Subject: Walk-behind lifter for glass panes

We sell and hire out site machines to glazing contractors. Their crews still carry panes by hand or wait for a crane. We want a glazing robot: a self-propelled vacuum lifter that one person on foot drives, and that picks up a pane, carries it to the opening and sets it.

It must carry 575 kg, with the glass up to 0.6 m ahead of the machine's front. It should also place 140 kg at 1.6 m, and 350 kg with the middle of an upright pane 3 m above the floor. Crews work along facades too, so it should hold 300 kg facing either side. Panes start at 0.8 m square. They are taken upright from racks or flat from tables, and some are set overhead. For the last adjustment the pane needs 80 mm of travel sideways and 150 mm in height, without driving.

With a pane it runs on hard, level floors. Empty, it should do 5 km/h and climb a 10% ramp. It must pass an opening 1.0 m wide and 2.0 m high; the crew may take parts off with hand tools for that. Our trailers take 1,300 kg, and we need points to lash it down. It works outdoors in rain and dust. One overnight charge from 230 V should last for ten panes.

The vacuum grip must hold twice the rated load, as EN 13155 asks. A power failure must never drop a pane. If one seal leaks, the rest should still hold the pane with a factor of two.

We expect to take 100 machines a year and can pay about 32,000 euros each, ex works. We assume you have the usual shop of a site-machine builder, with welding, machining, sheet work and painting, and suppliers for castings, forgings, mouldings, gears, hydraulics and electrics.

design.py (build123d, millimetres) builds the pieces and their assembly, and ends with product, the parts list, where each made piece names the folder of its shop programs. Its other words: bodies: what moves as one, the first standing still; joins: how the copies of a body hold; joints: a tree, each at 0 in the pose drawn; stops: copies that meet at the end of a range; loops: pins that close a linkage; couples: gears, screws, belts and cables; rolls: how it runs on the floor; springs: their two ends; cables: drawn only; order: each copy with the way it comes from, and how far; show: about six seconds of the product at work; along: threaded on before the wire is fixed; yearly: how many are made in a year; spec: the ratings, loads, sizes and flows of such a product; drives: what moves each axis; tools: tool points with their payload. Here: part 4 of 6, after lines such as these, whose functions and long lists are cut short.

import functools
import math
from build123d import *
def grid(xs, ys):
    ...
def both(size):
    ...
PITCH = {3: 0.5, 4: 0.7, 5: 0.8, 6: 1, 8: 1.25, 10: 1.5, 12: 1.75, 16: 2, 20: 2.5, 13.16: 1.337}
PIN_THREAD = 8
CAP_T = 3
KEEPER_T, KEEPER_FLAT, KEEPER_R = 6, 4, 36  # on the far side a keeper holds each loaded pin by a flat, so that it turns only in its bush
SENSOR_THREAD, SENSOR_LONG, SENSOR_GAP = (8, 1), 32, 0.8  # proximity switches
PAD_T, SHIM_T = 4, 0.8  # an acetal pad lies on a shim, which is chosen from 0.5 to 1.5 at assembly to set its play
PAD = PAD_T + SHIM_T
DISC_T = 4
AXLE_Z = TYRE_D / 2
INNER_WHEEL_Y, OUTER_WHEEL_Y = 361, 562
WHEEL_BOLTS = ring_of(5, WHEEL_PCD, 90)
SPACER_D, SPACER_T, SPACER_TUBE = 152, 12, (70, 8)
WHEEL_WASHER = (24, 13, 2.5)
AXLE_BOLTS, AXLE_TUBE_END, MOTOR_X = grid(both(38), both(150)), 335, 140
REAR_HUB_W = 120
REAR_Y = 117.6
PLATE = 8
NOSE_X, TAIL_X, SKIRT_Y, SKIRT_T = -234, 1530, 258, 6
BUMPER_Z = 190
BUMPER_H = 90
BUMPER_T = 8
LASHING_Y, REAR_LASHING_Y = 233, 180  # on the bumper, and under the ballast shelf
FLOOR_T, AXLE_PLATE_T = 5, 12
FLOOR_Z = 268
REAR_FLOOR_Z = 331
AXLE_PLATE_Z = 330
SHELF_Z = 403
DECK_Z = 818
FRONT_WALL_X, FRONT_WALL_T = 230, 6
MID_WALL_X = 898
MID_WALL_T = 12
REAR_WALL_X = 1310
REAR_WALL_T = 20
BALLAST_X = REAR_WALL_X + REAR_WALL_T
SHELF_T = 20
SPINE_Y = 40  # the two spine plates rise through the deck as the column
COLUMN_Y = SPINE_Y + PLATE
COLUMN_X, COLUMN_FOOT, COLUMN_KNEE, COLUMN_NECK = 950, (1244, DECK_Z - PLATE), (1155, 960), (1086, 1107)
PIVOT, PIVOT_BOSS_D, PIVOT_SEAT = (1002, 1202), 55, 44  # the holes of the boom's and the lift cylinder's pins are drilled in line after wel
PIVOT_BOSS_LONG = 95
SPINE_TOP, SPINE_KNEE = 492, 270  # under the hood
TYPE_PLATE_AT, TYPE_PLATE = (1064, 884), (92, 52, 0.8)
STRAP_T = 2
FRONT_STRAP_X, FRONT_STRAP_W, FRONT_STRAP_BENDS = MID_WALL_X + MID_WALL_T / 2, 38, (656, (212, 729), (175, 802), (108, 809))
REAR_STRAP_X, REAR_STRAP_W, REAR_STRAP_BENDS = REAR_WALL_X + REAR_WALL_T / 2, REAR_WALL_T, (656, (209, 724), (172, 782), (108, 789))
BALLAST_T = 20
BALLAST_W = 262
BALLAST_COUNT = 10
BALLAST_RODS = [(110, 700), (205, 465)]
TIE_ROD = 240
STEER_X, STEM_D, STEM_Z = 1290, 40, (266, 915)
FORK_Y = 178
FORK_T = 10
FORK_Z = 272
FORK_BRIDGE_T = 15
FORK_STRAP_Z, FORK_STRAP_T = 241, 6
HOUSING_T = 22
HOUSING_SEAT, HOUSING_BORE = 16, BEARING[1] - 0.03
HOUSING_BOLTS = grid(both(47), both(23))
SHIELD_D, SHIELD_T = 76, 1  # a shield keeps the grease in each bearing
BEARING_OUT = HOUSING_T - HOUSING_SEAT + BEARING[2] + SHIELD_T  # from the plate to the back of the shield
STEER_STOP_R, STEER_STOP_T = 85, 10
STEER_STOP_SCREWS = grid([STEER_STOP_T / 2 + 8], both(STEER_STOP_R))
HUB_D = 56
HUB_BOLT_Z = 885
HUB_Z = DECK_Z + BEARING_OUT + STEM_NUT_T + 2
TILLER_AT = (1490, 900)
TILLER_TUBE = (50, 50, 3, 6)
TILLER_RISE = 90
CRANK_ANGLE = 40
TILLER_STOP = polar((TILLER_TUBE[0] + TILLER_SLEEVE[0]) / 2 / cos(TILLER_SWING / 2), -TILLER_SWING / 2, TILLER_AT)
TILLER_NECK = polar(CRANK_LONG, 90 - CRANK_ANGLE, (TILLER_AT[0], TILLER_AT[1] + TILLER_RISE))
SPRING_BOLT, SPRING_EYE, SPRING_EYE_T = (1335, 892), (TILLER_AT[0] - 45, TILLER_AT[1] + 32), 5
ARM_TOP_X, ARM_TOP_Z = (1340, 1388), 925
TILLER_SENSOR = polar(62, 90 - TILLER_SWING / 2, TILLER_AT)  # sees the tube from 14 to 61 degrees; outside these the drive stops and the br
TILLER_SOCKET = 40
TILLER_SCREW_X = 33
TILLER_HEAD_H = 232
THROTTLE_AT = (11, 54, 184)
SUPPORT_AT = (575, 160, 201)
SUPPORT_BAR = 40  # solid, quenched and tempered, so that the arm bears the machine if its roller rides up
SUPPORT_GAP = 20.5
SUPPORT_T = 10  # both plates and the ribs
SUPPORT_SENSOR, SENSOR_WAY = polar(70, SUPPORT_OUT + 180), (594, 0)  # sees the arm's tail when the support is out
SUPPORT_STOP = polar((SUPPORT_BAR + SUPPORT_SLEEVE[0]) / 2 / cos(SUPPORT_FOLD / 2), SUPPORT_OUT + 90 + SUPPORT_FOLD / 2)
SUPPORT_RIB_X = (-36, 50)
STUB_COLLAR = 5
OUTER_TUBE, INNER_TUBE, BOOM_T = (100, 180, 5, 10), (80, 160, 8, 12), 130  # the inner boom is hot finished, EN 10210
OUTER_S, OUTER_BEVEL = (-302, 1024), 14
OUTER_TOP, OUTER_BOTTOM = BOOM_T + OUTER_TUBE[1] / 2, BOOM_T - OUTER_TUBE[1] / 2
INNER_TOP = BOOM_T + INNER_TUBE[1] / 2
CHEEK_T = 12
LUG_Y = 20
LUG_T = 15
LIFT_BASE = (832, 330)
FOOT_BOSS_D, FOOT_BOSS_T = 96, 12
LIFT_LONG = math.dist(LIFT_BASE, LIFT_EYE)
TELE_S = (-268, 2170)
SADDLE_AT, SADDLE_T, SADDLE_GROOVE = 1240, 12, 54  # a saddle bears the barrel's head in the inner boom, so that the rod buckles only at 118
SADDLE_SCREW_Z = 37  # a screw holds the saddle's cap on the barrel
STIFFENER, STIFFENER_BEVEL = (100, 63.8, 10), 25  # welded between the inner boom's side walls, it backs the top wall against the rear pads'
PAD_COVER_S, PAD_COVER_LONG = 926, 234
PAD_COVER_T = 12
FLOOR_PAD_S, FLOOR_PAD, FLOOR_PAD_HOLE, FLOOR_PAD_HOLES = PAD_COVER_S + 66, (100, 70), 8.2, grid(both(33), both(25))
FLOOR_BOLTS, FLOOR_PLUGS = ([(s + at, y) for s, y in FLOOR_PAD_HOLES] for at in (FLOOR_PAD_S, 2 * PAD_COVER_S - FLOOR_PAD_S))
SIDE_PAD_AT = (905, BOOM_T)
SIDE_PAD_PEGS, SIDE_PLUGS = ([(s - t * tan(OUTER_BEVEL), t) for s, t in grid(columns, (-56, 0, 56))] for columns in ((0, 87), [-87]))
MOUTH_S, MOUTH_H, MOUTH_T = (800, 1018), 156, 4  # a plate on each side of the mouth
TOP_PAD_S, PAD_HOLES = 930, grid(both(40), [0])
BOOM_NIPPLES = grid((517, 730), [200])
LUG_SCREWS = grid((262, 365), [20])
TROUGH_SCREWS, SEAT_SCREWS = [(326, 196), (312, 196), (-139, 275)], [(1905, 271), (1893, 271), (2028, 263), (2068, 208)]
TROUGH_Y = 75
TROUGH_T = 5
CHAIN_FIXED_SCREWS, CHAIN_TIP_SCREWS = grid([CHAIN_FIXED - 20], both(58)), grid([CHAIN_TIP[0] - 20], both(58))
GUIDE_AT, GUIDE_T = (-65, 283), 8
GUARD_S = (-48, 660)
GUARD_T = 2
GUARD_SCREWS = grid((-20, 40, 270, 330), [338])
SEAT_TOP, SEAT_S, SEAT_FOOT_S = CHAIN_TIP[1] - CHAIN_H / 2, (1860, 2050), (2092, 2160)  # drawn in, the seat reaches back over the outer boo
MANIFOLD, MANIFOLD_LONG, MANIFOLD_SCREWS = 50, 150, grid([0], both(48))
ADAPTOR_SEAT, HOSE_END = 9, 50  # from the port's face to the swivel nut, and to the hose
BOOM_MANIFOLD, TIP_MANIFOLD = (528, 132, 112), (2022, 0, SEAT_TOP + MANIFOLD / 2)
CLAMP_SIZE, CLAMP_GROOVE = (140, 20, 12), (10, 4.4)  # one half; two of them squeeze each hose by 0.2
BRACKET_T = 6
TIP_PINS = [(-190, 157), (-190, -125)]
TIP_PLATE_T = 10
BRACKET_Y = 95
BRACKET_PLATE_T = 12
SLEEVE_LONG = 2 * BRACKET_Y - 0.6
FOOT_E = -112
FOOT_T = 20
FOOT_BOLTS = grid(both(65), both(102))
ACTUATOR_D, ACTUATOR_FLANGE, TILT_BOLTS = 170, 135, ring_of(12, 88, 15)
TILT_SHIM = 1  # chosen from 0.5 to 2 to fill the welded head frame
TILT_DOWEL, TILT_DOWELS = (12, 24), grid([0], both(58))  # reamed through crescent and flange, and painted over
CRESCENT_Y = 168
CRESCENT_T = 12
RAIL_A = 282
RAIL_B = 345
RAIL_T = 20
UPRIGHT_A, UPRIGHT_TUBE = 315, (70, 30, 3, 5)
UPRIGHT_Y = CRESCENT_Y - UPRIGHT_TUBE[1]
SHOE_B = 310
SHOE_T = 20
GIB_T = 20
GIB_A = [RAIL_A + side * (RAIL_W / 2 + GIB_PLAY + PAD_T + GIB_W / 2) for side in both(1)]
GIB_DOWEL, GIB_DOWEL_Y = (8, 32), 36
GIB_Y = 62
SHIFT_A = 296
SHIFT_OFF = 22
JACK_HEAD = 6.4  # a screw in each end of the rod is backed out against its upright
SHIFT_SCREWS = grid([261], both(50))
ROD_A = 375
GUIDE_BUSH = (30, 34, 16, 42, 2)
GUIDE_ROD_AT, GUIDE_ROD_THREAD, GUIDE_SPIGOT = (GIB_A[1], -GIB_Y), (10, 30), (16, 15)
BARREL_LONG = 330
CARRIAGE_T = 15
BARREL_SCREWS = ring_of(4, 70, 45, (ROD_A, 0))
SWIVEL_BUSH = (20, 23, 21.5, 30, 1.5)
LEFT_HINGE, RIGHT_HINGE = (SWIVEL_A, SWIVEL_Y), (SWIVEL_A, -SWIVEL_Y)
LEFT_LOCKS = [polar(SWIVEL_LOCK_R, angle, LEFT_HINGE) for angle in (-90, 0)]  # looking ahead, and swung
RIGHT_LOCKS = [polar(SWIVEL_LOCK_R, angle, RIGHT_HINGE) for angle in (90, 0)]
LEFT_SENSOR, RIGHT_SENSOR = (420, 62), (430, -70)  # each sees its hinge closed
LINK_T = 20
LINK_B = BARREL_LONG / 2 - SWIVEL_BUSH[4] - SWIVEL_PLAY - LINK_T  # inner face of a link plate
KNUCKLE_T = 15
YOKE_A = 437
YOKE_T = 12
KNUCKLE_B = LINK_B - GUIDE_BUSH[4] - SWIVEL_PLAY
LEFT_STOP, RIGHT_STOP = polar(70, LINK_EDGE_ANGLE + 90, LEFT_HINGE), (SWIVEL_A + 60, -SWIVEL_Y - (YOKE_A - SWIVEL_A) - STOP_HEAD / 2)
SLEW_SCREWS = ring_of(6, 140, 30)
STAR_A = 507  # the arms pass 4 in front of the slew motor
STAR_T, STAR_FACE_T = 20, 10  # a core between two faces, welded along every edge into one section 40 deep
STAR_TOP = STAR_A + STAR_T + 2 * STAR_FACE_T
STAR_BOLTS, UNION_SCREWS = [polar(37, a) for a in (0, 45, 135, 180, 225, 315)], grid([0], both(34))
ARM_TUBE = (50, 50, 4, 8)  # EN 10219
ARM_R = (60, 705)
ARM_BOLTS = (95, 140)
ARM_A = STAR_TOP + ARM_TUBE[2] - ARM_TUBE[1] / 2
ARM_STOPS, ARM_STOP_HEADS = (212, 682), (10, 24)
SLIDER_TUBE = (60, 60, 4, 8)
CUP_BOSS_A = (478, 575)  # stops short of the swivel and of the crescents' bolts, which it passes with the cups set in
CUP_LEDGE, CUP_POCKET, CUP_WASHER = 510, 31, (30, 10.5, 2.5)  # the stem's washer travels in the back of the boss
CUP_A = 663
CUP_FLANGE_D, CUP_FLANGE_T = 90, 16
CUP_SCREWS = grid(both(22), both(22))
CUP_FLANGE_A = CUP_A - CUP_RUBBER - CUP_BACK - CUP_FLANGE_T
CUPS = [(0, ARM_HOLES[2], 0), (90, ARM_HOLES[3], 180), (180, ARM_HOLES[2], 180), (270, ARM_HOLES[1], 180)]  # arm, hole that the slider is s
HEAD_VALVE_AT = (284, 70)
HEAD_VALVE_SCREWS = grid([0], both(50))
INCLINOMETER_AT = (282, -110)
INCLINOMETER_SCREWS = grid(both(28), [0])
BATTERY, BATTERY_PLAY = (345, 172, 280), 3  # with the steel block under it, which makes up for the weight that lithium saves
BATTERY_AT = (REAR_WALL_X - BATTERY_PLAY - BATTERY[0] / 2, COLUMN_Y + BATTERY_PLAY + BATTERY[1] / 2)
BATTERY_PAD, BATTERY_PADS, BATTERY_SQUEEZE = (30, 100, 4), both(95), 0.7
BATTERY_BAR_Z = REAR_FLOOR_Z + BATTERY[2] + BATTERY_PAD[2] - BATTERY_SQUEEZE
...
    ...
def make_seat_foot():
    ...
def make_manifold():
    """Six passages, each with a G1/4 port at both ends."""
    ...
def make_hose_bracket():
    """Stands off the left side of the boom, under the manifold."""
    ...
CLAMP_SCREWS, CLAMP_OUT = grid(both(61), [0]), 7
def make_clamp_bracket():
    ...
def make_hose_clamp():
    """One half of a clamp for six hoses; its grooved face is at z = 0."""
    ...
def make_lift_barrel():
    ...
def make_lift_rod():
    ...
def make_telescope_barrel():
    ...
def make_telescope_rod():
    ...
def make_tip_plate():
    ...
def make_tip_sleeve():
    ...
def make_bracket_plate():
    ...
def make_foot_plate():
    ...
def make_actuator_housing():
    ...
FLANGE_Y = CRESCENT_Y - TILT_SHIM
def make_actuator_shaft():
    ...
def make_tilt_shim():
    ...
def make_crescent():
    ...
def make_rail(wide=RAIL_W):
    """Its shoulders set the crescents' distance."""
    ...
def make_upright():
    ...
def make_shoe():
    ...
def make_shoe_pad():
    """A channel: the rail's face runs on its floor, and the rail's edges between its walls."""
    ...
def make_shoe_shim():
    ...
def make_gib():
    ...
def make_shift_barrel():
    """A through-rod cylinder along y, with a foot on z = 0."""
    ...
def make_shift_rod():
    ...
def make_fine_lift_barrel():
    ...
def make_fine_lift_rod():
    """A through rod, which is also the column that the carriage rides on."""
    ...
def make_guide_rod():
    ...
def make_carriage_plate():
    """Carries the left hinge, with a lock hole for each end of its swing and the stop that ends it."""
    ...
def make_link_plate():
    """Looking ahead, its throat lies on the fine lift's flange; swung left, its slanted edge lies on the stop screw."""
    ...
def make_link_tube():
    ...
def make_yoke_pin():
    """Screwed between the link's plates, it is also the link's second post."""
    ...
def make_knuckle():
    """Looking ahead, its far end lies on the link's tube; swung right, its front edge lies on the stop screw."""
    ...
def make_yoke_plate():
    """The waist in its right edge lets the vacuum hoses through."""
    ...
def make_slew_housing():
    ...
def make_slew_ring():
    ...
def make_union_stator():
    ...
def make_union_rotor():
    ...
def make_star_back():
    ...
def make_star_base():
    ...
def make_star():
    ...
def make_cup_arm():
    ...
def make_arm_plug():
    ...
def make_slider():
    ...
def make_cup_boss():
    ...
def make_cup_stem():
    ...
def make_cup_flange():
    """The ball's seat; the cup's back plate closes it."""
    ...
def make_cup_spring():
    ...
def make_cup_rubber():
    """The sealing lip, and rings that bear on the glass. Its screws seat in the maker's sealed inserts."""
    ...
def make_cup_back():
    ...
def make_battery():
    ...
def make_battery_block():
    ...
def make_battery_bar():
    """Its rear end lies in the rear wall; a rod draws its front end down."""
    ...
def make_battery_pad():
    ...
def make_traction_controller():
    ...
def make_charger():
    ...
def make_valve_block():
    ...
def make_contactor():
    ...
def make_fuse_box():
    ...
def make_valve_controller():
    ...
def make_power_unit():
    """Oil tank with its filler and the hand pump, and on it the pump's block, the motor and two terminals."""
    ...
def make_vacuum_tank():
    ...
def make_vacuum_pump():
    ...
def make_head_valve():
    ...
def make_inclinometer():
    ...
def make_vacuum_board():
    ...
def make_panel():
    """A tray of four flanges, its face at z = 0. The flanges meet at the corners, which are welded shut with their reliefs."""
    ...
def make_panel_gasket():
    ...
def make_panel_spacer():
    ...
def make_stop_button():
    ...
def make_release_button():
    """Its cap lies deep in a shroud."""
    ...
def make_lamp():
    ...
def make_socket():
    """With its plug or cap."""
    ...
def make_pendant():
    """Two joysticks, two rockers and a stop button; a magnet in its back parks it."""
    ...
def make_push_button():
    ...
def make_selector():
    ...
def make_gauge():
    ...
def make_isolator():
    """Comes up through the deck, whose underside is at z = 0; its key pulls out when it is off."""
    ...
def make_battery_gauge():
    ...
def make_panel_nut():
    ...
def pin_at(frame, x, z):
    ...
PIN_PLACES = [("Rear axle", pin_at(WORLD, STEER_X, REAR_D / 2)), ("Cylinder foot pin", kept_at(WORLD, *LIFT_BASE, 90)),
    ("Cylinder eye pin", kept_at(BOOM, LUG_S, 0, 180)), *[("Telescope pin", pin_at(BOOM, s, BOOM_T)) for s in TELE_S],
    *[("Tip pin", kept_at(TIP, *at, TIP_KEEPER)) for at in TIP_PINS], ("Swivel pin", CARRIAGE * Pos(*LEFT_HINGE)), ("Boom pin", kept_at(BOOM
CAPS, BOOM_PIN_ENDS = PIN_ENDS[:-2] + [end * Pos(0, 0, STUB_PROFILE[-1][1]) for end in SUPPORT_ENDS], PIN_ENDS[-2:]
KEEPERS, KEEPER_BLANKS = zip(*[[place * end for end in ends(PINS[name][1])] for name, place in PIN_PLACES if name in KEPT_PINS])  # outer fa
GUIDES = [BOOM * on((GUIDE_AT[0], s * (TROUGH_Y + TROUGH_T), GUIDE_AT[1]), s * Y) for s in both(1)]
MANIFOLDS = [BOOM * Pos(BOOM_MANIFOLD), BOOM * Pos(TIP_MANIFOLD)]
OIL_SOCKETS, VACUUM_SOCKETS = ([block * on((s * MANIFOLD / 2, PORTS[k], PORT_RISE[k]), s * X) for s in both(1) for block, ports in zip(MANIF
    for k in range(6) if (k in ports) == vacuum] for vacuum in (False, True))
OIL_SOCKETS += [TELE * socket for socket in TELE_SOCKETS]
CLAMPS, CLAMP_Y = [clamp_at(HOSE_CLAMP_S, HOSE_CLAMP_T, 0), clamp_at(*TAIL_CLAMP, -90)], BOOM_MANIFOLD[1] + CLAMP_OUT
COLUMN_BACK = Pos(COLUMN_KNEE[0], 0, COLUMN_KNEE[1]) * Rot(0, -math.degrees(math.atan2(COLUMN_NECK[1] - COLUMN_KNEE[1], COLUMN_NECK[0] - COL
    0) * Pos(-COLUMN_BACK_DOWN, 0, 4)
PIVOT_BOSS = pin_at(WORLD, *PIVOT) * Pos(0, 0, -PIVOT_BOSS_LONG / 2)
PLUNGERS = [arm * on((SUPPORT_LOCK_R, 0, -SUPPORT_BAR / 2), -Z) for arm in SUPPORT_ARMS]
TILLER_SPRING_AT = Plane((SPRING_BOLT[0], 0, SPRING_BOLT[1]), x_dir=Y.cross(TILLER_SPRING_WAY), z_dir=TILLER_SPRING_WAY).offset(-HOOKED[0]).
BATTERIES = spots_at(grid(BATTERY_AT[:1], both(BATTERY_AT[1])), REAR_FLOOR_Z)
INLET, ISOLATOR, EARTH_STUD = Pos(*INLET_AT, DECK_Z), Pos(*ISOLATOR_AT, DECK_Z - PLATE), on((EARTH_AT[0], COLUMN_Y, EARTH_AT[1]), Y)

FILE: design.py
PENDANT_SEAT = Pos(PENDANT_AT[0], BALLAST_W, PENDANT_AT[1]) * Rot(-90, 0, 0)
SHOES = [HEAD * Pos(0, 0, SHOE_B), HEAD * Pos(0, 0, -SHOE_B - SHOE_T)]
SHIFT_RODS = [pin_at(HEAD, SHIFT_A, s * (SHOE_B - SHIFT_OFF)) for s in (1, -1)]
SWIVEL_LOCKS = [CARRIAGE * Pos(*LEFT_LOCKS[0], BARREL_LONG / 2 + CARRIAGE_T), CARRIAGE * Pos(*RIGHT_LOCKS[0], LINK_B + LINK_T)]
ARMS = [CROSS * Rot(0, 0, arm) * Pos(0, 0, ARM_A) for arm, _, _ in CUPS]
KNOBS = [slider * Pos(0, 0, ARM_A + SLIDER_TUBE[1] / 2) for slider in SLIDERS]
CUP_TURNS = [240, -22, -61, 31]  # each cup's elbow looks toward its hose
CUP_FRAMES = [axis * Rot(0, 0, turn) for axis, turn in zip(CUP_AXES, CUP_TURNS)]


def under_support(spot, z):
    """Places under both supports, looking down."""
    return [frame * Pos(spot[0], -s * spot[1], z) * Rot(180, 0, 0) for frame, s in zip(SUPPORTS, both(1))]


# The face of each switch, and the seat of its lock nut: both supports, the tiller, both swivel hinges
SENSORS = [*under_support(SUPPORT_SENSOR, -SUPPORT_BAR / 2 - SENSOR_GAP), on((TILLER_SENSOR[0], TILLER_TUBE[0] / 2 + SENSOR_GAP, TILLER_SENSOR[1]), Y),
    CARRIAGE * Pos(*LEFT_SENSOR, LINK_B + LINK_T + SENSOR_GAP), CARRIAGE * Pos(*RIGHT_SENSOR, KNUCKLE_B + SENSOR_GAP)]
SENSOR_NUTS = [*under_support(SUPPORT_SENSOR, -SUPPORT_GAP - SUPPORT_T), on((TILLER_SENSOR[0], HUB_D / 2 + PLATE, TILLER_SENSOR[1]), Y),
    CARRIAGE * Pos(*LEFT_SENSOR, BARREL_LONG / 2 + CARRIAGE_T), CARRIAGE * Pos(*RIGHT_SENSOR, LINK_B + LINK_T)]


def on_sides(spots, y, signs=both(1)):
    """Screw places on the faces at -y and +y."""
    return [on((x, s * y, z), s * Y) for s in signs for x, z in spots]


def on_floor(screws, z, *centres):
    return spots_at(shifted(screws, *centres), z)


def copies(piece, places, frame=WORLD):
    return [frame * place * piece for place in places]


if __name__ == "__main__":
    outer_w, rail_top = OUTER_TUBE[0] / 2, RAIL_B + RAIL_T / 2
    shoe_out, gib_out, carriage_out = SHOE_B + SHOE_T, SHOE_B + SHOE_T + GIB_T, BARREL_LONG / 2 + CARRIAGE_T
    flips = [WORLD, Rot(180, 0, 0)]
    assembly = Compound(children=[
        Pos(0, 0, FLOOR_Z - FLOOR_T) * make_floor(),  # Floor-1
        across(FRONT_WALL_X) * make_front_wall(),  # Front wall-1
        Pos(0, 0, AXLE_PLATE_Z - AXLE_PLATE_T) * make_axle_plate(),  # Axle plate-1
        Pos(0, 0, REAR_FLOOR_Z - PLATE) * make_rear_floor(),  # Rear floor-1
        side(-SPINE_Y) * make_left_spine(),  # Left spine-1
        side(COLUMN_Y) * make_right_spine(),  # Right spine-1
        across(COLUMN_X + 3) * make_column_front(),  # Column front-1
        COLUMN_BACK * make_column_back(),  # Column back-1
        PIVOT_BOSS * make_pivot_boss(),  # Pivot boss-1
        *copies(make_foot_boss(), pair(COLUMN_Y, FOOT_BOSS_T), Pos(LIFT_BASE[0], 0, LIFT_BASE[1])),  # Foot boss
        *copies(make_mid_wall(), halves(MID_WALL_X, MID_WALL_T)),  # Mid wall
        *copies(make_rear_wall(), halves(REAR_WALL_X, REAR_WALL_T)),  # Rear wall
        Pos(0, 0, SHELF_Z - SHELF_T) * make_ballast_shelf(),  # Ballast shelf-1
        *copies(make_skirt(), pair(SKIRT_Y, SKIRT_T)),  # Skirt
        across(NOSE_X - BUMPER_T) * make_bumper(),  # Bumper-1
        *copies(make_lashing_eye(), [Pos(NOSE_X - BUMPER_T, 0, BUMPER_Z + BUMPER_H / 2) * place for place in pair(LASHING_Y - PLATE / 2, PLATE)] + [Pos(TAIL_X - 35, 0, SHELF_Z - SHELF_T) * Rot(0, -90, 0) * place for place in pair(REAR_LASHING_Y, PLATE)]),  # Lashing eye
        Pos(0, 0, DECK_Z - PLATE) * make_deck(),  # Deck-1
        Pos(0, 0, SPINE_TOP) * make_controller_shelf(),  # Controller shelf-1
        *copies(make_battery_frame(), [BATTERIES[0] * Pos(0, 0, PLATE) * flips[1], BATTERIES[1]]),  # Battery frame
        Pos(STEER_X - STEER_STOP_R, 0, 0) * side(STEER_STOP_T / 2) * make_steering_stop(),  # Steering stop-1
        *copies(make_support_rib(), [across(SUPPORT_AT[0] + x) for x in SUPPORT_RIB_X]),  # Support rib
        *copies(make_support_top(), [SUPPORT_FLAT[0] * Pos(0, 0, SUPPORT_GAP), SUPPORT_FLAT[1] * Pos(0, 0, -SUPPORT_GAP - SUPPORT_T)]),  # Support top
        *copies(make_support_bottom(), [SUPPORT_FLAT[0] * Pos(0, 0, -SUPPORT_GAP - SUPPORT_T), SUPPORT_FLAT[1] * Pos(0, 0, SUPPORT_GAP)]),  # Support bottom
        Pos(TYPE_PLATE_AT[0], 0, TYPE_PLATE_AT[1]) * side(-COLUMN_Y) * make_type_plate(),  # Type plate-1
        *copies(make_pivot_bush(), ends(PIVOT_BOSS_LONG), pin_at(WORLD, *PIVOT)),  # Pivot bush
        *copies(make_grease_nipple(), [PIVOT_BOSS * PIVOT_NIPPLE_AT, *[BOOM * place for place in on_sides(BOOM_NIPPLES, outer_w, [1])]]),  # Grease nipple
        COLUMN_BACK * on((COLUMN_WAY, 0, 0), -Z) * make_grommet(CABLE_WAY_D, PLATE),  # Column grommet-1
        PANEL_FACE * Pos(0, 0, -PANEL_OUT) * make_grommet(PANEL_WAY, PLATE),  # Panel grommet-1
        Pos(*MOTOR_WAY, AXLE_PLATE_Z) * make_grommet(MOTOR_WAY_D, AXLE_PLATE_T),  # Motor grommet-1
        Pos(*BRAKE_WAY, AXLE_PLATE_Z) * make_grommet(CABLE_WAY_D, AXLE_PLATE_T),  # Brake grommet-1
        Pos(*SENSOR_WAY, FLOOR_Z) * make_grommet(CABLE_WAY_D, FLOOR_T),  # Floor grommet-1
        *copies(make_sensor(), SENSORS),  # Proximity switch
        *copies(hexagon(FLATS[8], 4, SENSOR_THREAD[0]), SENSOR_NUTS),  # Switch nut
        # side supports
        *copies(make_support_arm(), SUPPORT_ARMS),  # Support arm
        *copies(make_support_sleeve(), under_support((0, 0), SUPPORT_GAP) + under_support(SUPPORT_STOP, SUPPORT_GAP)),  # Support sleeve
        *copies(make_roller_stub(), SUPPORT_ENDS),  # Roller stub
        *copies(make_roller(), [end * Pos(0, 0, STUB_COLLAR + 0.2) for end in SUPPORT_ENDS]),  # Roller
        *copies(make_cap_screw(10, 60), [place for spot in ((0, 0), SUPPORT_STOP) for place in under_support(spot, -SUPPORT_GAP - SUPPORT_T)]),  # Support screw
        *copies(make_plunger_body(), PLUNGERS),  # Plunger body
        *copies(make_plunger(), PLUNGERS),  # Plunger
        # drive
        Pos(0, 0, AXLE_Z) * make_transaxle(),  # Transaxle-1
        on((MOTOR_X, -50, AXLE_Z), -Y) * make_drive_motor(),  # Drive motor-1
        on((MOTOR_X, -185, AXLE_Z), -Y) * make_drive_brake(),  # Drive brake-1
        *copies(make_half_shaft(), WHEEL_SIDES),  # Half shaft
        *copies(make_cap_screw(12, 35), spots_at(AXLE_BOLTS, AXLE_PLATE_Z)),  # Axle bolt
        *copies(make_rim(), [hub * place for hub in WHEEL_SIDES for place in (Pos(0, 0, INNER_WHEEL_Y), Pos(0, 0, OUTER_WHEEL_Y) * Rot(0, 0, 180))]),  # Rim
        *copies(make_tyre(), [hub * Pos(0, 0, y) for hub in WHEEL_SIDES for y in (INNER_WHEEL_Y, OUTER_WHEEL_Y)]),  # Tyre
        *copies(make_spacer_inner_flange(), [hub * Pos(0, 0, INNER_WHEEL_Y + DISC_T / 2) for hub in WHEEL_SIDES]),  # Spacer inner flange
        *copies(make_spacer_tube(), [hub * Pos(0, 0, INNER_WHEEL_Y + DISC_T / 2 + SPACER_T) for hub in WHEEL_SIDES]),  # Spacer tube
        *copies(make_spacer_outer_flange(), [hub * Pos(0, 0, OUTER_WHEEL_Y - DISC_T / 2 - SPACER_T) for hub in WHEEL_SIDES]),  # Spacer outer flange
        *copies(make_cap_screw(12, 30), [hub * place for hub in WHEEL_SIDES for place in spots_at(WHEEL_BOLTS, INNER_WHEEL_Y + DISC_T / 2 + SPACER_T)]),  # Inner wheel bolt
        *copies(washer(*WHEEL_WASHER), [hub * Rot(0, 0, 180) * place for hub in WHEEL_SIDES for place in spots_at(WHEEL_BOLTS, OUTER_WHEEL_Y + DISC_T / 2)]),  # Wheel washer
        *copies(make_hex_bolt(12, 20), [hub * Rot(0, 0, 180) * place for hub in WHEEL_SIDES for place in spots_at(WHEEL_BOLTS, OUTER_WHEEL_Y + DISC_T / 2 + WHEEL_WASHER[2])]),  # Outer wheel bolt
        # steering
        *copies(make_bearing_housing(), HOUSINGS),  # Bearing housing
        *copies(make_button_screw(8, 30), [housing * place for housing in HOUSINGS for place in spots_at(HOUSING_BOLTS, HOUSING_T)]),  # Housing screw
        *copies(make_bearing_cup(), [housing * Pos(0, 0, HOUSING_T - HOUSING_SEAT) for housing in HOUSINGS]),  # Bearing cup
        *copies(make_bearing_cone(), [housing * Pos(0, 0, HOUSING_T - HOUSING_SEAT) for housing in HOUSINGS]),  # Bearing cone
        *copies(make_bearing_shield(), [housing * Pos(0, 0, BEARING_OUT - SHIELD_T) for housing in HOUSINGS]),  # Bearing shield
        HOUSINGS[1] * Pos(0, 0, BEARING_OUT) * make_stem_nut(),  # Stem nut-1
        Pos(STEER_X, 0, FORK_Z) * make_fork_bridge(),  # Fork bridge-1
        *copies(make_fork_leg(), pair(FORK_Y, FORK_T), Pos(STEER_X, 0, 0)),  # Fork leg
        *copies(make_fork_strap(), pair(FORK_Y + FORK_T, FORK_STRAP_T), Pos(STEER_X, 0, 0)),  # Fork strap
        Pos(STEER_X, 0, STEM_Z[0]) * make_stem(),  # Stem-1
        Pos(STEER_X, 0, FORK_Z + FORK_BRIDGE_T) * make_stem_collar(),  # Stem collar-1
        *copies(make_cap_screw(10, 12), on_floor(STEER_STOP_SCREWS, FORK_Z + FORK_BRIDGE_T, (STEER_X, 0))),  # Steering stop screw
        *copies(make_rear_hub(), ends(2 * REAR_Y), PIN_PLACES[0][1]),  # Rear hub
        *copies(make_rear_tyre(), ends(2 * REAR_Y), PIN_PLACES[0][1]),  # Rear tyre
        PIN_PLACES[0][1] * Pos(0, 0, REAR_HUB_W / 2 + 0.2 - REAR_Y) * make_axle_spacer(),  # Axle spacer-1
        Pos(STEER_X, 0, HUB_Z) * make_steering_hub(),  # Steering hub-1
        *copies(make_arm_plate(), pair(HUB_D / 2, PLATE)),  # Arm plate
        Pos(0, 0, ARM_TOP_Z) * make_arm_top(),  # Arm top-1
        *copies(make_hex_bolt(12, 90), [on((x, -HUB_D / 2 - PLATE, z), -Y) for x, z in ((STEER_X, HUB_BOLT_Z), TILLER_AT, TILLER_STOP)]),  # Arm bolt
        *copies(make_lock_nut(12), [on((x, HUB_D / 2 + PLATE, z), Y) for x, z in ((STEER_X, HUB_BOLT_Z), TILLER_AT, TILLER_STOP)]),  # Arm nut
        on((SPRING_BOLT[0], -HUB_D / 2 - PLATE, SPRING_BOLT[1]), -Y) * make_hex_bolt(8, 85),  # Spring bolt-1
        on((SPRING_BOLT[0], HUB_D / 2 + PLATE, SPRING_BOLT[1]), Y) * make_lock_nut(8),  # Spring nut-1
        on((TILLER_SENSOR[0], -HUB_D / 2 - PLATE, TILLER_SENSOR[1]), -Y) * make_screw_plug(),  # Screw plug-1
        TILLER_SPRING_AT * make_tiller_spring(),  # Tiller spring-1
        Pos(SPRING_EYE[0], 0, SPRING_EYE[1] - SPRING_EYE_T / 2) * make_spring_eye(),  # Spring eye-1
        pin_at(WORLD, *TILLER_STOP) * Pos(0, 0, -HUB_D / 2) * make_stop_sleeve(),  # Stop sleeve-1
        *copies(make_friction_washer(), ends(TILLER_TUBE[0]), pin_at(WORLD, *TILLER_AT)),  # Friction washer
        Pos(TILLER_AT[0], 0, TILLER_AT[1]) * Rot(0, -90, 0) * make_tiller_foot(),  # Tiller foot-1
        Pos(TILLER_AT[0], 0, TILLER_AT[1] + TILLER_RISE) * Rot(0, CRANK_ANGLE - 90, 0) * make_tiller_crank(),  # Tiller crank-1
        Pos(TILLER_NECK[0], 0, TILLER_NECK[1]) * Rot(0, -90, 0) * make_tiller_neck(),  # Tiller neck-1
        TILLER_HEAD * make_tiller_head(),  # Tiller head-1
        *copies(make_tiller_grip(), [Pos(THROTTLE_AT[0], 0, 0) * Rot(0, 0, turn) for turn in (180, 0)], TILLER_HEAD),  # Tiller grip
        *copies(make_throttle(), [on((THROTTLE_AT[0], s * THROTTLE_AT[1], THROTTLE_AT[2]), s * Y) for s in both(1)], TILLER_HEAD),  # Throttle
        TILLER_HEAD * Pos(0, 0, TILLER_HEAD_H) * make_belly_button(),  # Belly button-1
        TILLER_HEAD * on((TILLER_SCREW_X, 0, TILLER_SOCKET / 2), X) * make_cap_screw(8, 70),  # Tiller head screw-1
        # under the covers
        *copies(make_battery_block(), BATTERIES),  # Battery block
        *copies(make_battery(), BATTERIES),  # Battery
        *copies(make_battery_pad(), [battery * Pos(x, 0, BATTERY[2] - BATTERY_SQUEEZE) for battery in BATTERIES for x in BATTERY_PADS]),  # Battery pad
        *copies(make_battery_bar(), spots_at(grid([0], both(BATTERY_AT[1])), BATTERY_BAR_Z)),  # Battery bar
        *copies(make_battery_rod(), spots_at(BATTERY_RODS, REAR_FLOOR_Z - PLATE + BATTERY_ROD)),  # Battery rod
        *copies(make_lock_nut(8), spots_at(BATTERY_RODS, BATTERY_BAR_Z + PLATE)),  # Battery nut
        Pos(*CONTROLLER_AT, AXLE_PLATE_Z) * make_traction_controller(),  # Traction controller-1
        Pos(*CHARGER_AT, AXLE_PLATE_Z) * make_charger(),  # Charger-1
        *copies(make_cap_screw(6, 16), on_floor(BOX_SCREWS, AXLE_PLATE_Z + 6, CONTROLLER_AT, CHARGER_AT) + on_floor(VALVE_SCREWS, FLOOR_Z + 10, VALVE_AT)),  # Controller screw
        Pos(*VALVE_AT, FLOOR_Z) * make_valve_block(),  # Valve block-1
        Pos(*POWER_AT, FLOOR_Z) * make_power_unit(),  # Power unit-1
        *copies(make_vacuum_tank(), spots_at(TANKS_AT, FLOOR_Z)),  # Vacuum tank
        *copies(make_cap_screw(8, 12), on_floor(POWER_SCREWS, FLOOR_Z + 4, POWER_AT) + on_floor(TANK_SCREWS, FLOOR_Z + 4, *TANKS_AT)),  # Unit screw
        *copies(make_vacuum_pump(), spots_at(PUMPS_AT, FLOOR_Z)),  # Vacuum pump
        Pos(*CONTACTOR_AT, FLOOR_Z) * make_contactor(),  # Contactor-1
        Pos(*PUMP_CONTACTOR_AT, FLOOR_Z) * make_contactor(),  # Pump contactor-1
        Pos(*FUSE_AT, FLOOR_Z) * make_fuse_box(),  # Fuse box-1
        Pos(*LOGIC_AT, LOGIC_Z) * make_valve_controller(),  # Valve controller-1
        *copies(make_cap_screw(6, 10), on_floor(PUMP_SCREWS, FLOOR_Z + 4, *PUMPS_AT) + on_floor(CONTACTOR_SCREWS, FLOOR_Z + 4, CONTACTOR_AT, PUMP_CONTACTOR_AT) + on_floor(FUSE_SCREWS, FLOOR_Z + 4, FUSE_AT) + on_floor(LOGIC_SCREWS, LOGIC_Z + 4, LOGIC_AT) + on_floor(INCLINOMETER_SCREWS, FLOOR_Z + 4, SLOPE_SENSOR_AT)),  # Small unit screw
        *copies(make_standoff(), spots_at(BOARD_SCREWS, 0), BOARD_SEAT),  # Standoff

        BOARD_SEAT * Pos(0, 0, STANDOFF) * make_vacuum_board(),  # Vacuum board-1
        *copies(make_cap_screw(3, 6), spots_at(BOARD_SCREWS, STANDOFF + BOARD[2]), BOARD_SEAT),  # Board screw
        PANEL_FACE * make_panel(),  # Panel-1
        PANEL_FACE * Pos(0, 0, -PANEL_OUT) * make_panel_gasket(),  # Panel gasket-1
        *copies(make_panel_spacer(), spots_at(PANEL_SCREWS, -PANEL_OUT), PANEL_FACE),  # Panel spacer
        *copies(make_cap_screw(6, 90), spots_at(PANEL_SCREWS, 0), PANEL_FACE),  # Panel screw
        *copies(make_gauge(), spots_at(PANEL_HOLES[:2], 0), PANEL_FACE),  # Vacuum gauge
        *copies(make_release_button(), PANEL_ENDS, PANEL_FACE),  # Release button
        PANEL_FACE * Pos(*PANEL_HOLES[2]) * make_lamp(),  # Alarm lamp-1
        PANEL_FACE * Pos(*PANEL_HOLES[3]) * make_lamp(),  # Ready lamp-1
        PANEL_FACE * Pos(*PANEL_HOLES[6]) * make_stop_button(),  # Stop button-1
        PANEL_FACE * Pos(*PANEL_HOLES[4]) * make_push_button(),  # Grip button-1
        PANEL_FACE * Pos(*PANEL_HOLES[5]) * make_selector(),  # Key switch-1
        PANEL_FACE * Pos(*PANEL_HOLES[7]) * make_socket(),  # Pendant socket-1
        PANEL_FACE * Pos(*PANEL_HOLES[8]) * make_battery_gauge(),  # Battery gauge-1
        ISOLATOR * make_isolator(),  # Isolator-1
        PENDANT_SEAT * make_pendant(),  # Pendant-1
        INLET * make_socket(),  # Mains inlet-1
        EARTH_STUD * washer(*EARTH_WASHER),  # Earth washer-1
        EARTH_STUD * Pos(0, 0, EARTH_WASHER[2]) * make_cap_screw(6, 8),  # Chassis earth screw-1
        *copies(make_panel_nut(), [*[PANEL_FACE * hole * on((0, 0, -PANEL_T), -Z) for hole in spots_at(PANEL_HOLES, 0) + PANEL_ENDS], INLET * on((0, 0, -PLATE), -Z), ISOLATOR * Pos(0, 0, PLATE)]),  # Panel nut
        # covers and ballast
        make_hood(),  # Hood-1
        make_left_cover(),  # Left cover-1
        make_right_cover(),  # Right cover-1
        *copies(make_front_strap(), halves(FRONT_STRAP_X, 0)),  # Front strap
        *copies(make_rear_strap(), halves(REAR_STRAP_X, 0)),  # Rear strap
        *copies(make_button_screw(6, 16), [place for x in (FRONT_STRAP_X, REAR_STRAP_X) for s in both(1) for place in strap_screws(x, s, STRAP_T)]),  # Strap screw
        *copies(make_ballast_plate(), [place for k in range(BALLAST_COUNT) for place in halves(BALLAST_X + k * BALLAST_T, BALLAST_T)]),  # Ballast plate
        *copies(make_tie_rod(), [on((REAR_WALL_X + TIE_ROD, s * y, z), X) for s in both(1) for y, z in BALLAST_RODS]),  # Tie rod
        *copies(make_tie_washer(), [on((TAIL_X, s * y, z), X) for s in both(1) for y, z in BALLAST_RODS]),  # Tie washer
        *copies(make_lock_nut(12), [on((TAIL_X + 3, s * y, z), X) for s in both(1) for y, z in BALLAST_RODS]),  # Tie nut
        # boom
        LIFT * make_lift_barrel(),  # Lift barrel-1
        LIFT * Pos(LIFT_LONG, 0, 0) * make_lift_rod(),  # Lift rod-1
        BOOM * Pos(0, 0, BOOM_T) * make_outer_boom(),  # Outer boom-1
        BOOM * Pos(OUTER_S[0], 0, BOOM_T) * Rot(0, -OUTER_BEVEL, 0) * across(-5) * make_boom_end(),  # Boom end-1
        *copies(make_cheek(), pair(outer_w, CHEEK_T), BOOM),  # Cheek
        BOOM * Pos(0, 0, OUTER_BOTTOM - PLATE) * make_lug_plate(),  # Lug plate-1
        *copies(make_cylinder_lug(), pair(LUG_Y, LUG_T), BOOM),  # Cylinder lug
        BOOM * Pos(0, 0, OUTER_TOP) * make_trough_floor(),  # Trough floor-1
        BOOM * side(TROUGH_Y + TROUGH_T) * make_trough_side(),  # Trough side-1
        BOOM * side(-TROUGH_Y) * make_trough_stay(),  # Trough stay-1
        BOOM * Pos(BOOM_MANIFOLD[0], 0, BOOM_MANIFOLD[2] - MANIFOLD / 2 - BRACKET_T) * Rot(0, 0, 90) * make_hose_bracket(),  # Hose bracket-1
        *copies(make_clamp_bracket(), [clamp * Pos(0, 0, -CLAMP_SIZE[2] - BRACKET_T) for clamp in CLAMPS]),  # Clamp bracket
        *copies(make_hose_clamp(), [clamp * Pos(CLAMP_Y, 0, 0) * flip for clamp in CLAMPS for flip in flips]),  # Hose clamp
        *copies(make_cap_screw(6, 30), [clamp * place for clamp in CLAMPS for place in on_floor(CLAMP_SCREWS, CLAMP_SIZE[2], (CLAMP_Y, 0))]),  # Clamp screw
        BOOM * Pos(FLOOR_PAD_S, 0, OUTER_BOTTOM + OUTER_TUBE[2] + PAD) * flips[1] * make_floor_pad(),  # Floor pad-1
        BOOM * Pos(PAD_COVER_S, 0, OUTER_BOTTOM - PAD_COVER_T) * make_pad_cover(),  # Pad cover-1
        *copies(make_hex_bolt(8, 16), spots_at(FLOOR_BOLTS, OUTER_BOTTOM - PAD_COVER_T, True), BOOM),  # Pad bolt
        *copies(make_hex_bolt(8, 12), spots_at(FLOOR_PLUGS, OUTER_BOTTOM - PAD_COVER_T, True), BOOM),  # Floor grease screw
        BOOM * Pos(0, 0, OUTER_TOP) * make_boom_doubler(),  # Boom doubler-1
        *copies(make_mouth_plate(), pair(outer_w, MOUTH_T), BOOM * Pos(0, 0, BOOM_T)),  # Mouth plate
        *copies(make_side_pad(), pair(outer_w - OUTER_TUBE[2] - PAD, PAD_T), BOOM * Pos(SIDE_PAD_AT[0], 0, SIDE_PAD_AT[1])),  # Side pad
        *copies(make_side_shim(), pair(outer_w - OUTER_TUBE[2] - SHIM_T, SHIM_T), BOOM * Pos(SIDE_PAD_AT[0], 0, SIDE_PAD_AT[1])),  # Side shim
        BOOM * Pos(TOP_PAD_S, 0, OUTER_TOP - OUTER_TUBE[2] - PAD) * make_top_pad(),  # Top pad-1
        BOOM * Pos(TOP_PAD_S, 0, OUTER_TOP - OUTER_TUBE[2] - SHIM_T) * make_pad_shim(),  # Pad shim-1
        *copies(make_button_screw(5, 12), on_sides(shifted(SIDE_PAD_PEGS, SIDE_PAD_AT), outer_w + MOUTH_T), BOOM),  # Pad peg
        *copies(make_button_screw(5, 8), on_floor(PAD_HOLES, OUTER_TOP, (TOP_PAD_S, 0)), BOOM),  # Top pad peg
        *copies(make_button_screw(5, 8), on_sides(shifted(SIDE_PLUGS, SIDE_PAD_AT), outer_w + MOUTH_T), BOOM),  # Side grease screw
        *copies(make_button_screw(5, 8), on_sides(LUG_SCREWS, LUG_Y + LUG_T) + on_sides(TROUGH_SCREWS, TROUGH_Y + TROUGH_T, [1]) + on_sides(SEAT_SCREWS, TROUGH_Y + TROUGH_T), BOOM),  # Tie screw
        TELE * make_telescope_barrel(),  # Telescope barrel-1
        TELE * flips[1] * across(SADDLE_AT) * make_saddle(),  # Saddle-1
        TELE * across(SADDLE_AT) * make_saddle_cap(),  # Saddle cap-1
        TELE * Pos(SADDLE_AT + SADDLE_T / 2, 0, SADDLE_SCREW_Z) * make_cap_screw(5, 16),  # Saddle screw-1
        BOOM * Pos(TELE_S[1], 0, BOOM_T) * make_telescope_rod(),  # Telescope rod-1
        BOOM * Pos(0, 0, BOOM_T) * make_inner_boom(),  # Inner boom-1
        BOOM * Pos(STIFFENER_S, 0, STIFFENER_T + STIFFENER[2] / 2) * Rot(0, 0, 90) * make_tail_stiffener(),  # Tail stiffener-1
        *copies(make_rear_shim(), REAR_PADS, BOOM),  # Rear shim
        *copies(make_rear_pad(), [pad * Pos(0, 0, PAD) * flips[1] for pad in REAR_PADS], BOOM),  # Rear pad
        *copies(make_tip_plate(), pair(INNER_TUBE[0] / 2, TIP_PLATE_T), BOOM),  # Tip plate
        *copies(make_tip_sleeve(), [pin_at(TIP, *at) * Pos(0, 0, -SLEEVE_LONG / 2) for at in TIP_PINS]),  # Tip sleeve
        BOOM * Pos(0, 0, INNER_TOP) * make_seat_foot(),  # Seat foot-1
        *copies(make_seat_side(), pair(TROUGH_Y, TROUGH_T), BOOM),  # Seat side
        BOOM * Pos(0, 0, SEAT_TOP - BRACKET_T) * make_seat(),  # Seat-1
        BOOM * make_lower_chain(),  # Lower chain-1
        BOOM * make_chain_loop(),  # Chain loop-1
        BOOM * make_upper_chain(),  # Upper chain-1
        *copies(make_cap_screw(6, 12), spots_at(CHAIN_FIXED_SCREWS, OUTER_TOP, True) + spots_at(CHAIN_TIP_SCREWS, SEAT_TOP - BRACKET_T, True), BOOM),  # Chain screw
        *copies(make_chain_guide(), [guide * Pos(0, 0, -TROUGH_T - GUIDE_T) for guide in GUIDES]),  # Chain guide
        BOOM * across(sum(GUARD_S) / 2) * make_chain_guard(),  # Chain guard-1
        *copies(make_button_screw(5, 8), [on((s, -TROUGH_Y - TROUGH_T - GUARD_T, t), -Y) for s, t in GUARD_SCREWS], BOOM),  # Guard screw
        *copies(make_manifold(), MANIFOLDS),  # Manifold
        *copies(make_cap_screw(6, 16), [block * place for block in MANIFOLDS for place in spots_at(MANIFOLD_SCREWS, -MANIFOLD / 2 - BRACKET_T, True)]),  # Manifold screw
        *copies(make_adaptor(), OIL_SOCKETS),  # Adaptor
        *copies(make_fitting(), [socket * Pos(0, 0, ADAPTOR_SEAT) for socket in OIL_SOCKETS]),  # Hose fitting
        *copies(make_vacuum_fitting(), VACUUM_SOCKETS),  # Vacuum fitting
        # pins
        PIN_PLACES[8][1] * make_pin("Boom pin"),  # Boom pin-1
        PIN_PLACES[0][1] * make_pin("Rear axle"),  # Rear axle-1
        PIN_PLACES[1][1] * make_pin("Cylinder foot pin"),  # Cylinder foot pin-1
        PIN_PLACES[2][1] * make_pin("Cylinder eye pin"),  # Cylinder eye pin-1
        *copies(make_pin("Telescope pin"), [place for _, place in PIN_PLACES[3:5]]),  # Telescope pin
        *copies(make_pin("Tip pin"), [place for _, place in PIN_PLACES[5:7]]),  # Tip pin
        PIN_PLACES[7][1] * make_pin("Swivel pin"),  # Swivel pin-1
        *copies(make_cylinder_keeper(), [face * Pos(0, 0, -KEEPER_T) for face in KEEPERS[:2]]),  # Cylinder keeper
        *copies(make_tip_keeper(), [face * Pos(0, 0, -KEEPER_T) for face in KEEPERS[2:4]]),  # Tip keeper
        KEEPERS[4] * Pos(0, 0, -KEEPER_T) * make_boom_keeper(),  # Boom keeper-1
        *copies(make_button_screw(8, 16), [face * Pos(KEEPER_R, 0) for face in KEEPERS]),  # Keeper screw
        *copies(make_button_screw(8, 8), [face * Pos(KEEPER_R, 0) for face in KEEPER_BLANKS]),  # Blanking screw
        *copies(make_boom_pin_cap(), BOOM_PIN_ENDS),  # Boom pin cap
        *copies(make_pin_cap(), CAPS + GUIDES),  # Pin cap
        *copies(make_button_screw(PIN_THREAD, 16), [place * Pos(0, 0, CAP_T) for place in CAPS + BOOM_PIN_ENDS]),  # Cap screw
        *copies(make_button_screw(PIN_THREAD, 16), [place * Pos(0, 0, CAP_T) for place in GUIDES]),  # Guide screw
        # tilt
        *copies(make_bracket_plate(), pair(BRACKET_Y, BRACKET_PLATE_T), TIP),  # Bracket plate
        TIP * across(FOOT_E - FOOT_T) * make_foot_plate(),  # Foot plate-1
        TIP * make_actuator_housing(),  # Tilt actuator-1
        *copies(make_cap_screw(16, 40), spots_at(FOOT_BOLTS, 22), TIP * across(FOOT_E)),  # Actuator bolt
        HEAD * Rot(90, 0, 0) * make_actuator_shaft(),  # Tilt shaft-1
        *copies(make_tilt_shim(), pair(FLANGE_Y, TILT_SHIM), HEAD),  # Tilt shim
        *copies(make_crescent(), pair(CRESCENT_Y, CRESCENT_T), HEAD),  # Crescent
        *copies(make_cap_screw(10, 30), [end * place for end in ends(2 * (CRESCENT_Y + CRESCENT_T)) for place in spots_at(TILT_BOLTS, 0)], HEAD * Rot(90, 0, 0)),  # Crescent bolt
        *copies(make_dowel(*TILT_DOWEL), [end * place for end in ends(2 * (CRESCENT_Y + CRESCENT_T)) for place in spots_at(TILT_DOWELS, 0, True)], HEAD * Rot(90, 0, 0)),  # Tilt dowel
        *copies(make_rail(), [Pos(0, 0, b - RAIL_T / 2) for b in (RAIL_B, -RAIL_B)], HEAD),  # Rail
        *copies(make_upright(), [Plane((UPRIGHT_A, s * (UPRIGHT_Y + UPRIGHT_TUBE[1] / 2), 0), x_dir=Z, z_dir=s * Y).location for s in both(1)], HEAD),  # Upright
        HEAD * Pos(*HEAD_VALVE_AT, rail_top) * make_head_valve(),  # Head valve-1
        *copies(make_inclinometer(), [HEAD * Pos(*INCLINOMETER_AT, rail_top), Pos(*SLOPE_SENSOR_AT, FLOOR_Z)]),  # Inclinometer
        *copies(make_cap_screw(6, 20), on_floor(HEAD_VALVE_SCREWS, rail_top + 8, HEAD_VALVE_AT) + on_floor(INCLINOMETER_SCREWS, rail_top + 4, INCLINOMETER_AT), HEAD),  # Head valve screw
        # side shift and fine lift
        *copies(make_shoe(), SHOES),  # Shoe
        *copies(make_shoe_shim(), [flip * Pos(RAIL_A, 0, shoe_out) for flip in flips], HEAD),  # Shoe shim
        *copies(make_shoe_pad(), [flip * Pos(RAIL_A, 0, shoe_out + SHIM_T) for flip in flips], HEAD),  # Shoe pad
        *copies(make_gib(), [flip * Pos(a, 0, shoe_out) * Rot(0, 0, turn) for flip in flips for a, turn in zip(GIB_A, (180, 0))], HEAD),  # Gib
        *copies(make_dowel(*GIB_DOWEL), [flip * place for flip in flips for place in spots_at(grid(GIB_A, both(GIB_DOWEL_Y)), gib_out, True)], HEAD),  # Gib dowel
        *copies(make_cap_screw(10, 40), [Pos(a, y, 0) * flip * Pos(0, 0, gib_out) for flip in flips for a, y in grid(GIB_A, both(GIB_Y)) if (a, y) != GUIDE_ROD_AT], HEAD),  # Gib screw
        *copies(make_cap_screw(10, 50), ends(2 * gib_out), HEAD * Pos(*GUIDE_ROD_AT)),  # Guide rod screw
        *copies(make_shift_barrel(), [flip * Pos(0, 0, -SHOE_B) for flip in flips[::-1]], HEAD),  # Shift barrel
        *copies(make_shift_rod(), SHIFT_RODS),  # Shift rod
        *copies(make_hex_bolt(10, 20), [rod * end for rod in SHIFT_RODS for end in ends(2 * (UPRIGHT_Y - JACK_HEAD))]),  # Jack screw
        *copies(make_cap_screw(10, 30), [flip * place for flip in flips[::-1] for place in spots_at(SHIFT_SCREWS, 12 - SHOE_B)], HEAD),  # Shift screw
        HEAD * Pos(ROD_A, 0, 0) * make_fine_lift_rod(),  # Fine lift rod-1
        *copies(make_lock_nut(20), ends(2 * shoe_out), HEAD * Pos(ROD_A, 0, 0)),  # Rod nut
        HEAD * Pos(*GUIDE_ROD_AT) * make_guide_rod(),  # Guide rod-1
        CARRIAGE * Pos(ROD_A, 0, 0) * make_fine_lift_barrel(),  # Fine lift barrel-1
        *copies(make_carriage_plate(), [Pos(0, 0, BARREL_LONG / 2), Pos(0, 0, -carriage_out)], CARRIAGE),  # Carriage plate
        *copies(make_button_screw(10, 30), [flip * place for flip in flips for place in spots_at(BARREL_SCREWS, carriage_out)], CARRIAGE),  # Carriage screw
        *copies(flanged_bush(*GUIDE_BUSH), [Pos(*spot) * end for spot, b in ((GUIDE_ROD_AT, carriage_out), (RIGHT_HINGE, KNUCKLE_B)) for end in ends(2 * b)], CARRIAGE),  # Guide bush
        # swivel, rotation and cups
        *copies(make_cap_screw(12, 16), [Pos(*LEFT_STOP, -BARREL_LONG / 2), Pos(*RIGHT_STOP, -LINK_B)], CARRIAGE),  # Swivel stop
        *copies(make_link_plate(), [Pos(0, 0, LINK_B), Pos(0, 0, -LINK_B - LINK_T)], CARRIAGE),  # Link plate
        CARRIAGE * Pos(*LEFT_HINGE, -LINK_B) * make_link_tube(),  # Link tube-1
        *copies(flanged_bush(*SWIVEL_BUSH), ends(2 * (LINK_B + LINK_T)), CARRIAGE * Pos(*LEFT_HINGE)),  # Swivel bush
        CARRIAGE * Pos(*RIGHT_HINGE) * make_yoke_pin(),  # Yoke pin-1
        *copies(make_cap_screw(16, 40), ends(2 * (LINK_B + LINK_T)), CARRIAGE * Pos(*RIGHT_HINGE)),  # Yoke pin screw
        *copies(make_knuckle(), [Pos(0, 0, KNUCKLE_B - KNUCKLE_T), Pos(0, 0, -KNUCKLE_B)], CARRIAGE),  # Knuckle
        CROSS * Pos(0, 0, YOKE_A - YOKE_T) * make_yoke_plate(),  # Yoke plate-1
        *copies(make_lock_pin(), SWIVEL_LOCKS),  # Swivel lock pin
        CROSS * make_slew_housing(),  # Slew drive-1
        CROSS * make_slew_ring(),  # Slew ring-1
        *copies(make_cap_screw(10, 30), spots_at(SLEW_SCREWS, YOKE_A - YOKE_T, True), CROSS),  # Slew bolt
        CROSS * make_union_stator(),  # Union stator-1
        CROSS * make_union_rotor(),  # Union rotor-1
        *copies(make_cap_screw(6, 16), spots_at(UNION_SCREWS, STAR_TOP + 6), CROSS),  # Union screw
        CROSS * Pos(0, 0, STAR_A) * make_star_back(),  # Star back-1
        CROSS * Pos(0, 0, STAR_A + STAR_FACE_T) * make_star_base(),  # Star base-1
        CROSS * Pos(0, 0, STAR_TOP - STAR_FACE_T) * make_star(),  # Star-1
        *copies(make_cap_screw(10, 60), spots_at(STAR_BOLTS, STAR_TOP), CROSS),  # Star bolt
        *copies(make_cup_arm(), ARMS),  # Cup arm
        *copies(make_arm_plug(), [arm * across(ARM_R[1]) for arm in ARMS]),  # Arm plug
        *copies(make_cap_screw(6, 8), [arm * on((ARM_STOPS[0], 0, -ARM_TUBE[1] / 2), -Z) for arm in ARMS]),  # Arm stop
        *copies(make_thumb_screw(), [arm * on((ARM_STOPS[1], 0, -ARM_TUBE[1] / 2), -Z) for arm in ARMS]),  # Thumb screw
        *copies(make_button_screw(10, 20), [arm * Pos(r, 0, ARM_TUBE[1] / 2) for arm in ARMS for r in ARM_BOLTS]),  # Arm screw
        *copies(make_slider(), [slider * Pos(0, 0, ARM_A) for slider in SLIDERS]),  # Slider
        *copies(make_knob_body(), KNOBS),  # Knob body
        *copies(make_knob(), KNOBS),  # Knob
        *copies(make_cup_boss(), CUP_AXES),  # Cup boss
        *copies(make_cup_spring(), [axis * Pos(0, 0, CUP_BOSS_A[1]) for axis in CUP_AXES]),  # Cup spring
        *copies(washer(*CUP_WASHER), [axis * on((0, 0, CUP_LEDGE), -Z) for axis in CUP_AXES]),  # Stem washer
        *copies(make_button_screw(10, 20), [axis * on((0, 0, CUP_LEDGE - CUP_WASHER[2]), -Z) for axis in CUP_AXES]),  # Stem screw
        *copies(make_cup_stem(), CUP_FRAMES),  # Cup stem
        *copies(make_cup_flange(), CUP_FRAMES),  # Cup flange
        *copies(make_cup_back(), [axis * Pos(0, 0, CUP_FLANGE_A + CUP_FLANGE_T) for axis in CUP_FRAMES]),  # Cup back
        *copies(make_cup_rubber(), [axis * Pos(0, 0, CUP_A) for axis in CUP_FRAMES]),  # Cup
        *copies(make_sunk_screw(8, 30), [axis * place for axis in CUP_FRAMES for place in spots_at(CUP_SCREWS, CUP_A - 7)]),  # Cup screw
    ])


# ---------------------------------------------------------------- pieces
STEEL = "structural steel S355"
SHEET = "mild steel S235"
SHAFT = "alloy steel 42CrMo4"
ACETAL = "acetal (POM)"
BLUE = "#0080ad paint"
GREEN = "#b4d620 plastic"
ZINC = "zinc steel"
BLACK = "#161616 plastic"
SILVER = "#c4c6c8 paint"


def made(material, finish, pieces):
    return {piece: {"folder": piece.lower().replace(" ", "_"), "material": material, "finish": finish} for piece in pieces.split(", ")}


def standard(**sizes):
    return {piece.replace("_", " "): {"bought": size, "finish": ZINC} for piece, size in sizes.items()}

def bought(name, material, **parts):
    """The parts of a bought unit, each with its finish, grams and threads; one material for all, or one for each."""
    materials = [material] * len(parts) if isinstance(material, str) else material
    return {piece.replace("_", " "): {"bought": name, "material": stuff, "finish": finish, "grams": grams, **({"threads": sum(threads, [])} if threads else {})}
        for stuff, (piece, (finish, grams, *threads)) in zip(materials, parts.items())}


def threads(d, depth, places, male=False, pitch=None):
    return [{"male": male, "d": d, "pitch": pitch or PITCH[d], "from": at(place), "to": at(place, 0, 0, -depth)} for place in places]


def at(frame, x=0, y=0, z=0):
    return [round(c, 3) for c in (frame * Pos(x, y, z)).position]


def way(frame, x, y, z):
    return [round(c, 6) for c in ((frame * Pos(x, y, z)).position - frame.position).normalized()]


PANEL_THREAD = threads(22, 14, [WORLD], True, 1.5)
PIECES = {
    **made(STEEL, BLUE,
        "Floor, Front wall, Axle plate, Rear floor, Left spine, Right spine, Column front, Column back, Pivot boss, Foot boss, Mid wall, Rear wall, Ballast shelf, Skirt, Bumper, Lashing eye, Deck, Controller shelf, Battery frame, Steering stop, "
                        "Support rib, Support top, Support bottom, Roller stub, Bearing housing, Fork bridge, Fork leg, Fork strap, Stem, Stem collar, Steering hub, Arm plate, Arm top, Spring eye, Tiller foot, Tiller crank, Tiller neck, "
                        "Outer boom, Boom doubler, Mouth plate, Boom end, Cheek, Lug plate, Cylinder lug, Trough floor, Trough side, Trough stay, Hose bracket, Clamp bracket, Inner boom, Tail stiffener, Tip plate, Tip sleeve, Seat foot, Seat side, Seat, "
                        "Bracket plate, Foot plate, Crescent, Rail, Upright, Shoe, Gib, Carriage plate, Link plate, Link tube, Knuckle, Yoke plate"),
    **made(SHEET, BLUE, "Front strap, Rear strap, Chain guard, Panel"),
    **made(SHAFT, BLUE, "Support arm"),
    **made(STEEL, "#1c1e20 paint", "Pad cover"),
    **made(STEEL, ZINC, "Spacer inner flange, Spacer tube, Spacer outer flange, Axle spacer, Support sleeve, Battery bar, Panel spacer, "
                        "Stop sleeve, Chain guide, Pin cap, Boom pin cap, Boom keeper, Cylinder keeper, Tip keeper, Star back, Star base, Star, Cup arm, Slider, Cup boss, Cup stem, Cup flange"),
    **made(SHEET, ZINC, "Ballast plate, Battery block, Bearing shield, Side shim, Pad shim, Rear shim, Tilt shim, Shoe shim"),
    **made("spring steel", "blackened steel", "Tiller spring, Cup spring"),
    **made("phosphor bronze", "bronze", "Pivot bush"),
    **made("rubber EPDM", "#141414 rubber", "Panel gasket"),
    **made(SHAFT, "chrome", "Boom pin, Rear axle, Cylinder foot pin, Cylinder eye pin, Telescope pin, Tip pin, Swivel pin, Yoke pin, Guide rod"),
    **made("aluminium 6061-T6", "aluminium", "Manifold, Hose clamp"),
    **made(ACETAL, "white plastic", "Roller"),
    **made(ACETAL, BLACK, "Friction washer, Floor pad, Side pad, Top pad, Rear pad, Saddle, Saddle cap, Shoe pad"),
    **made("ABS", GREEN, "Hood, Left cover, Right cover"),
    **made("FR4", "green", "Vacuum board"),
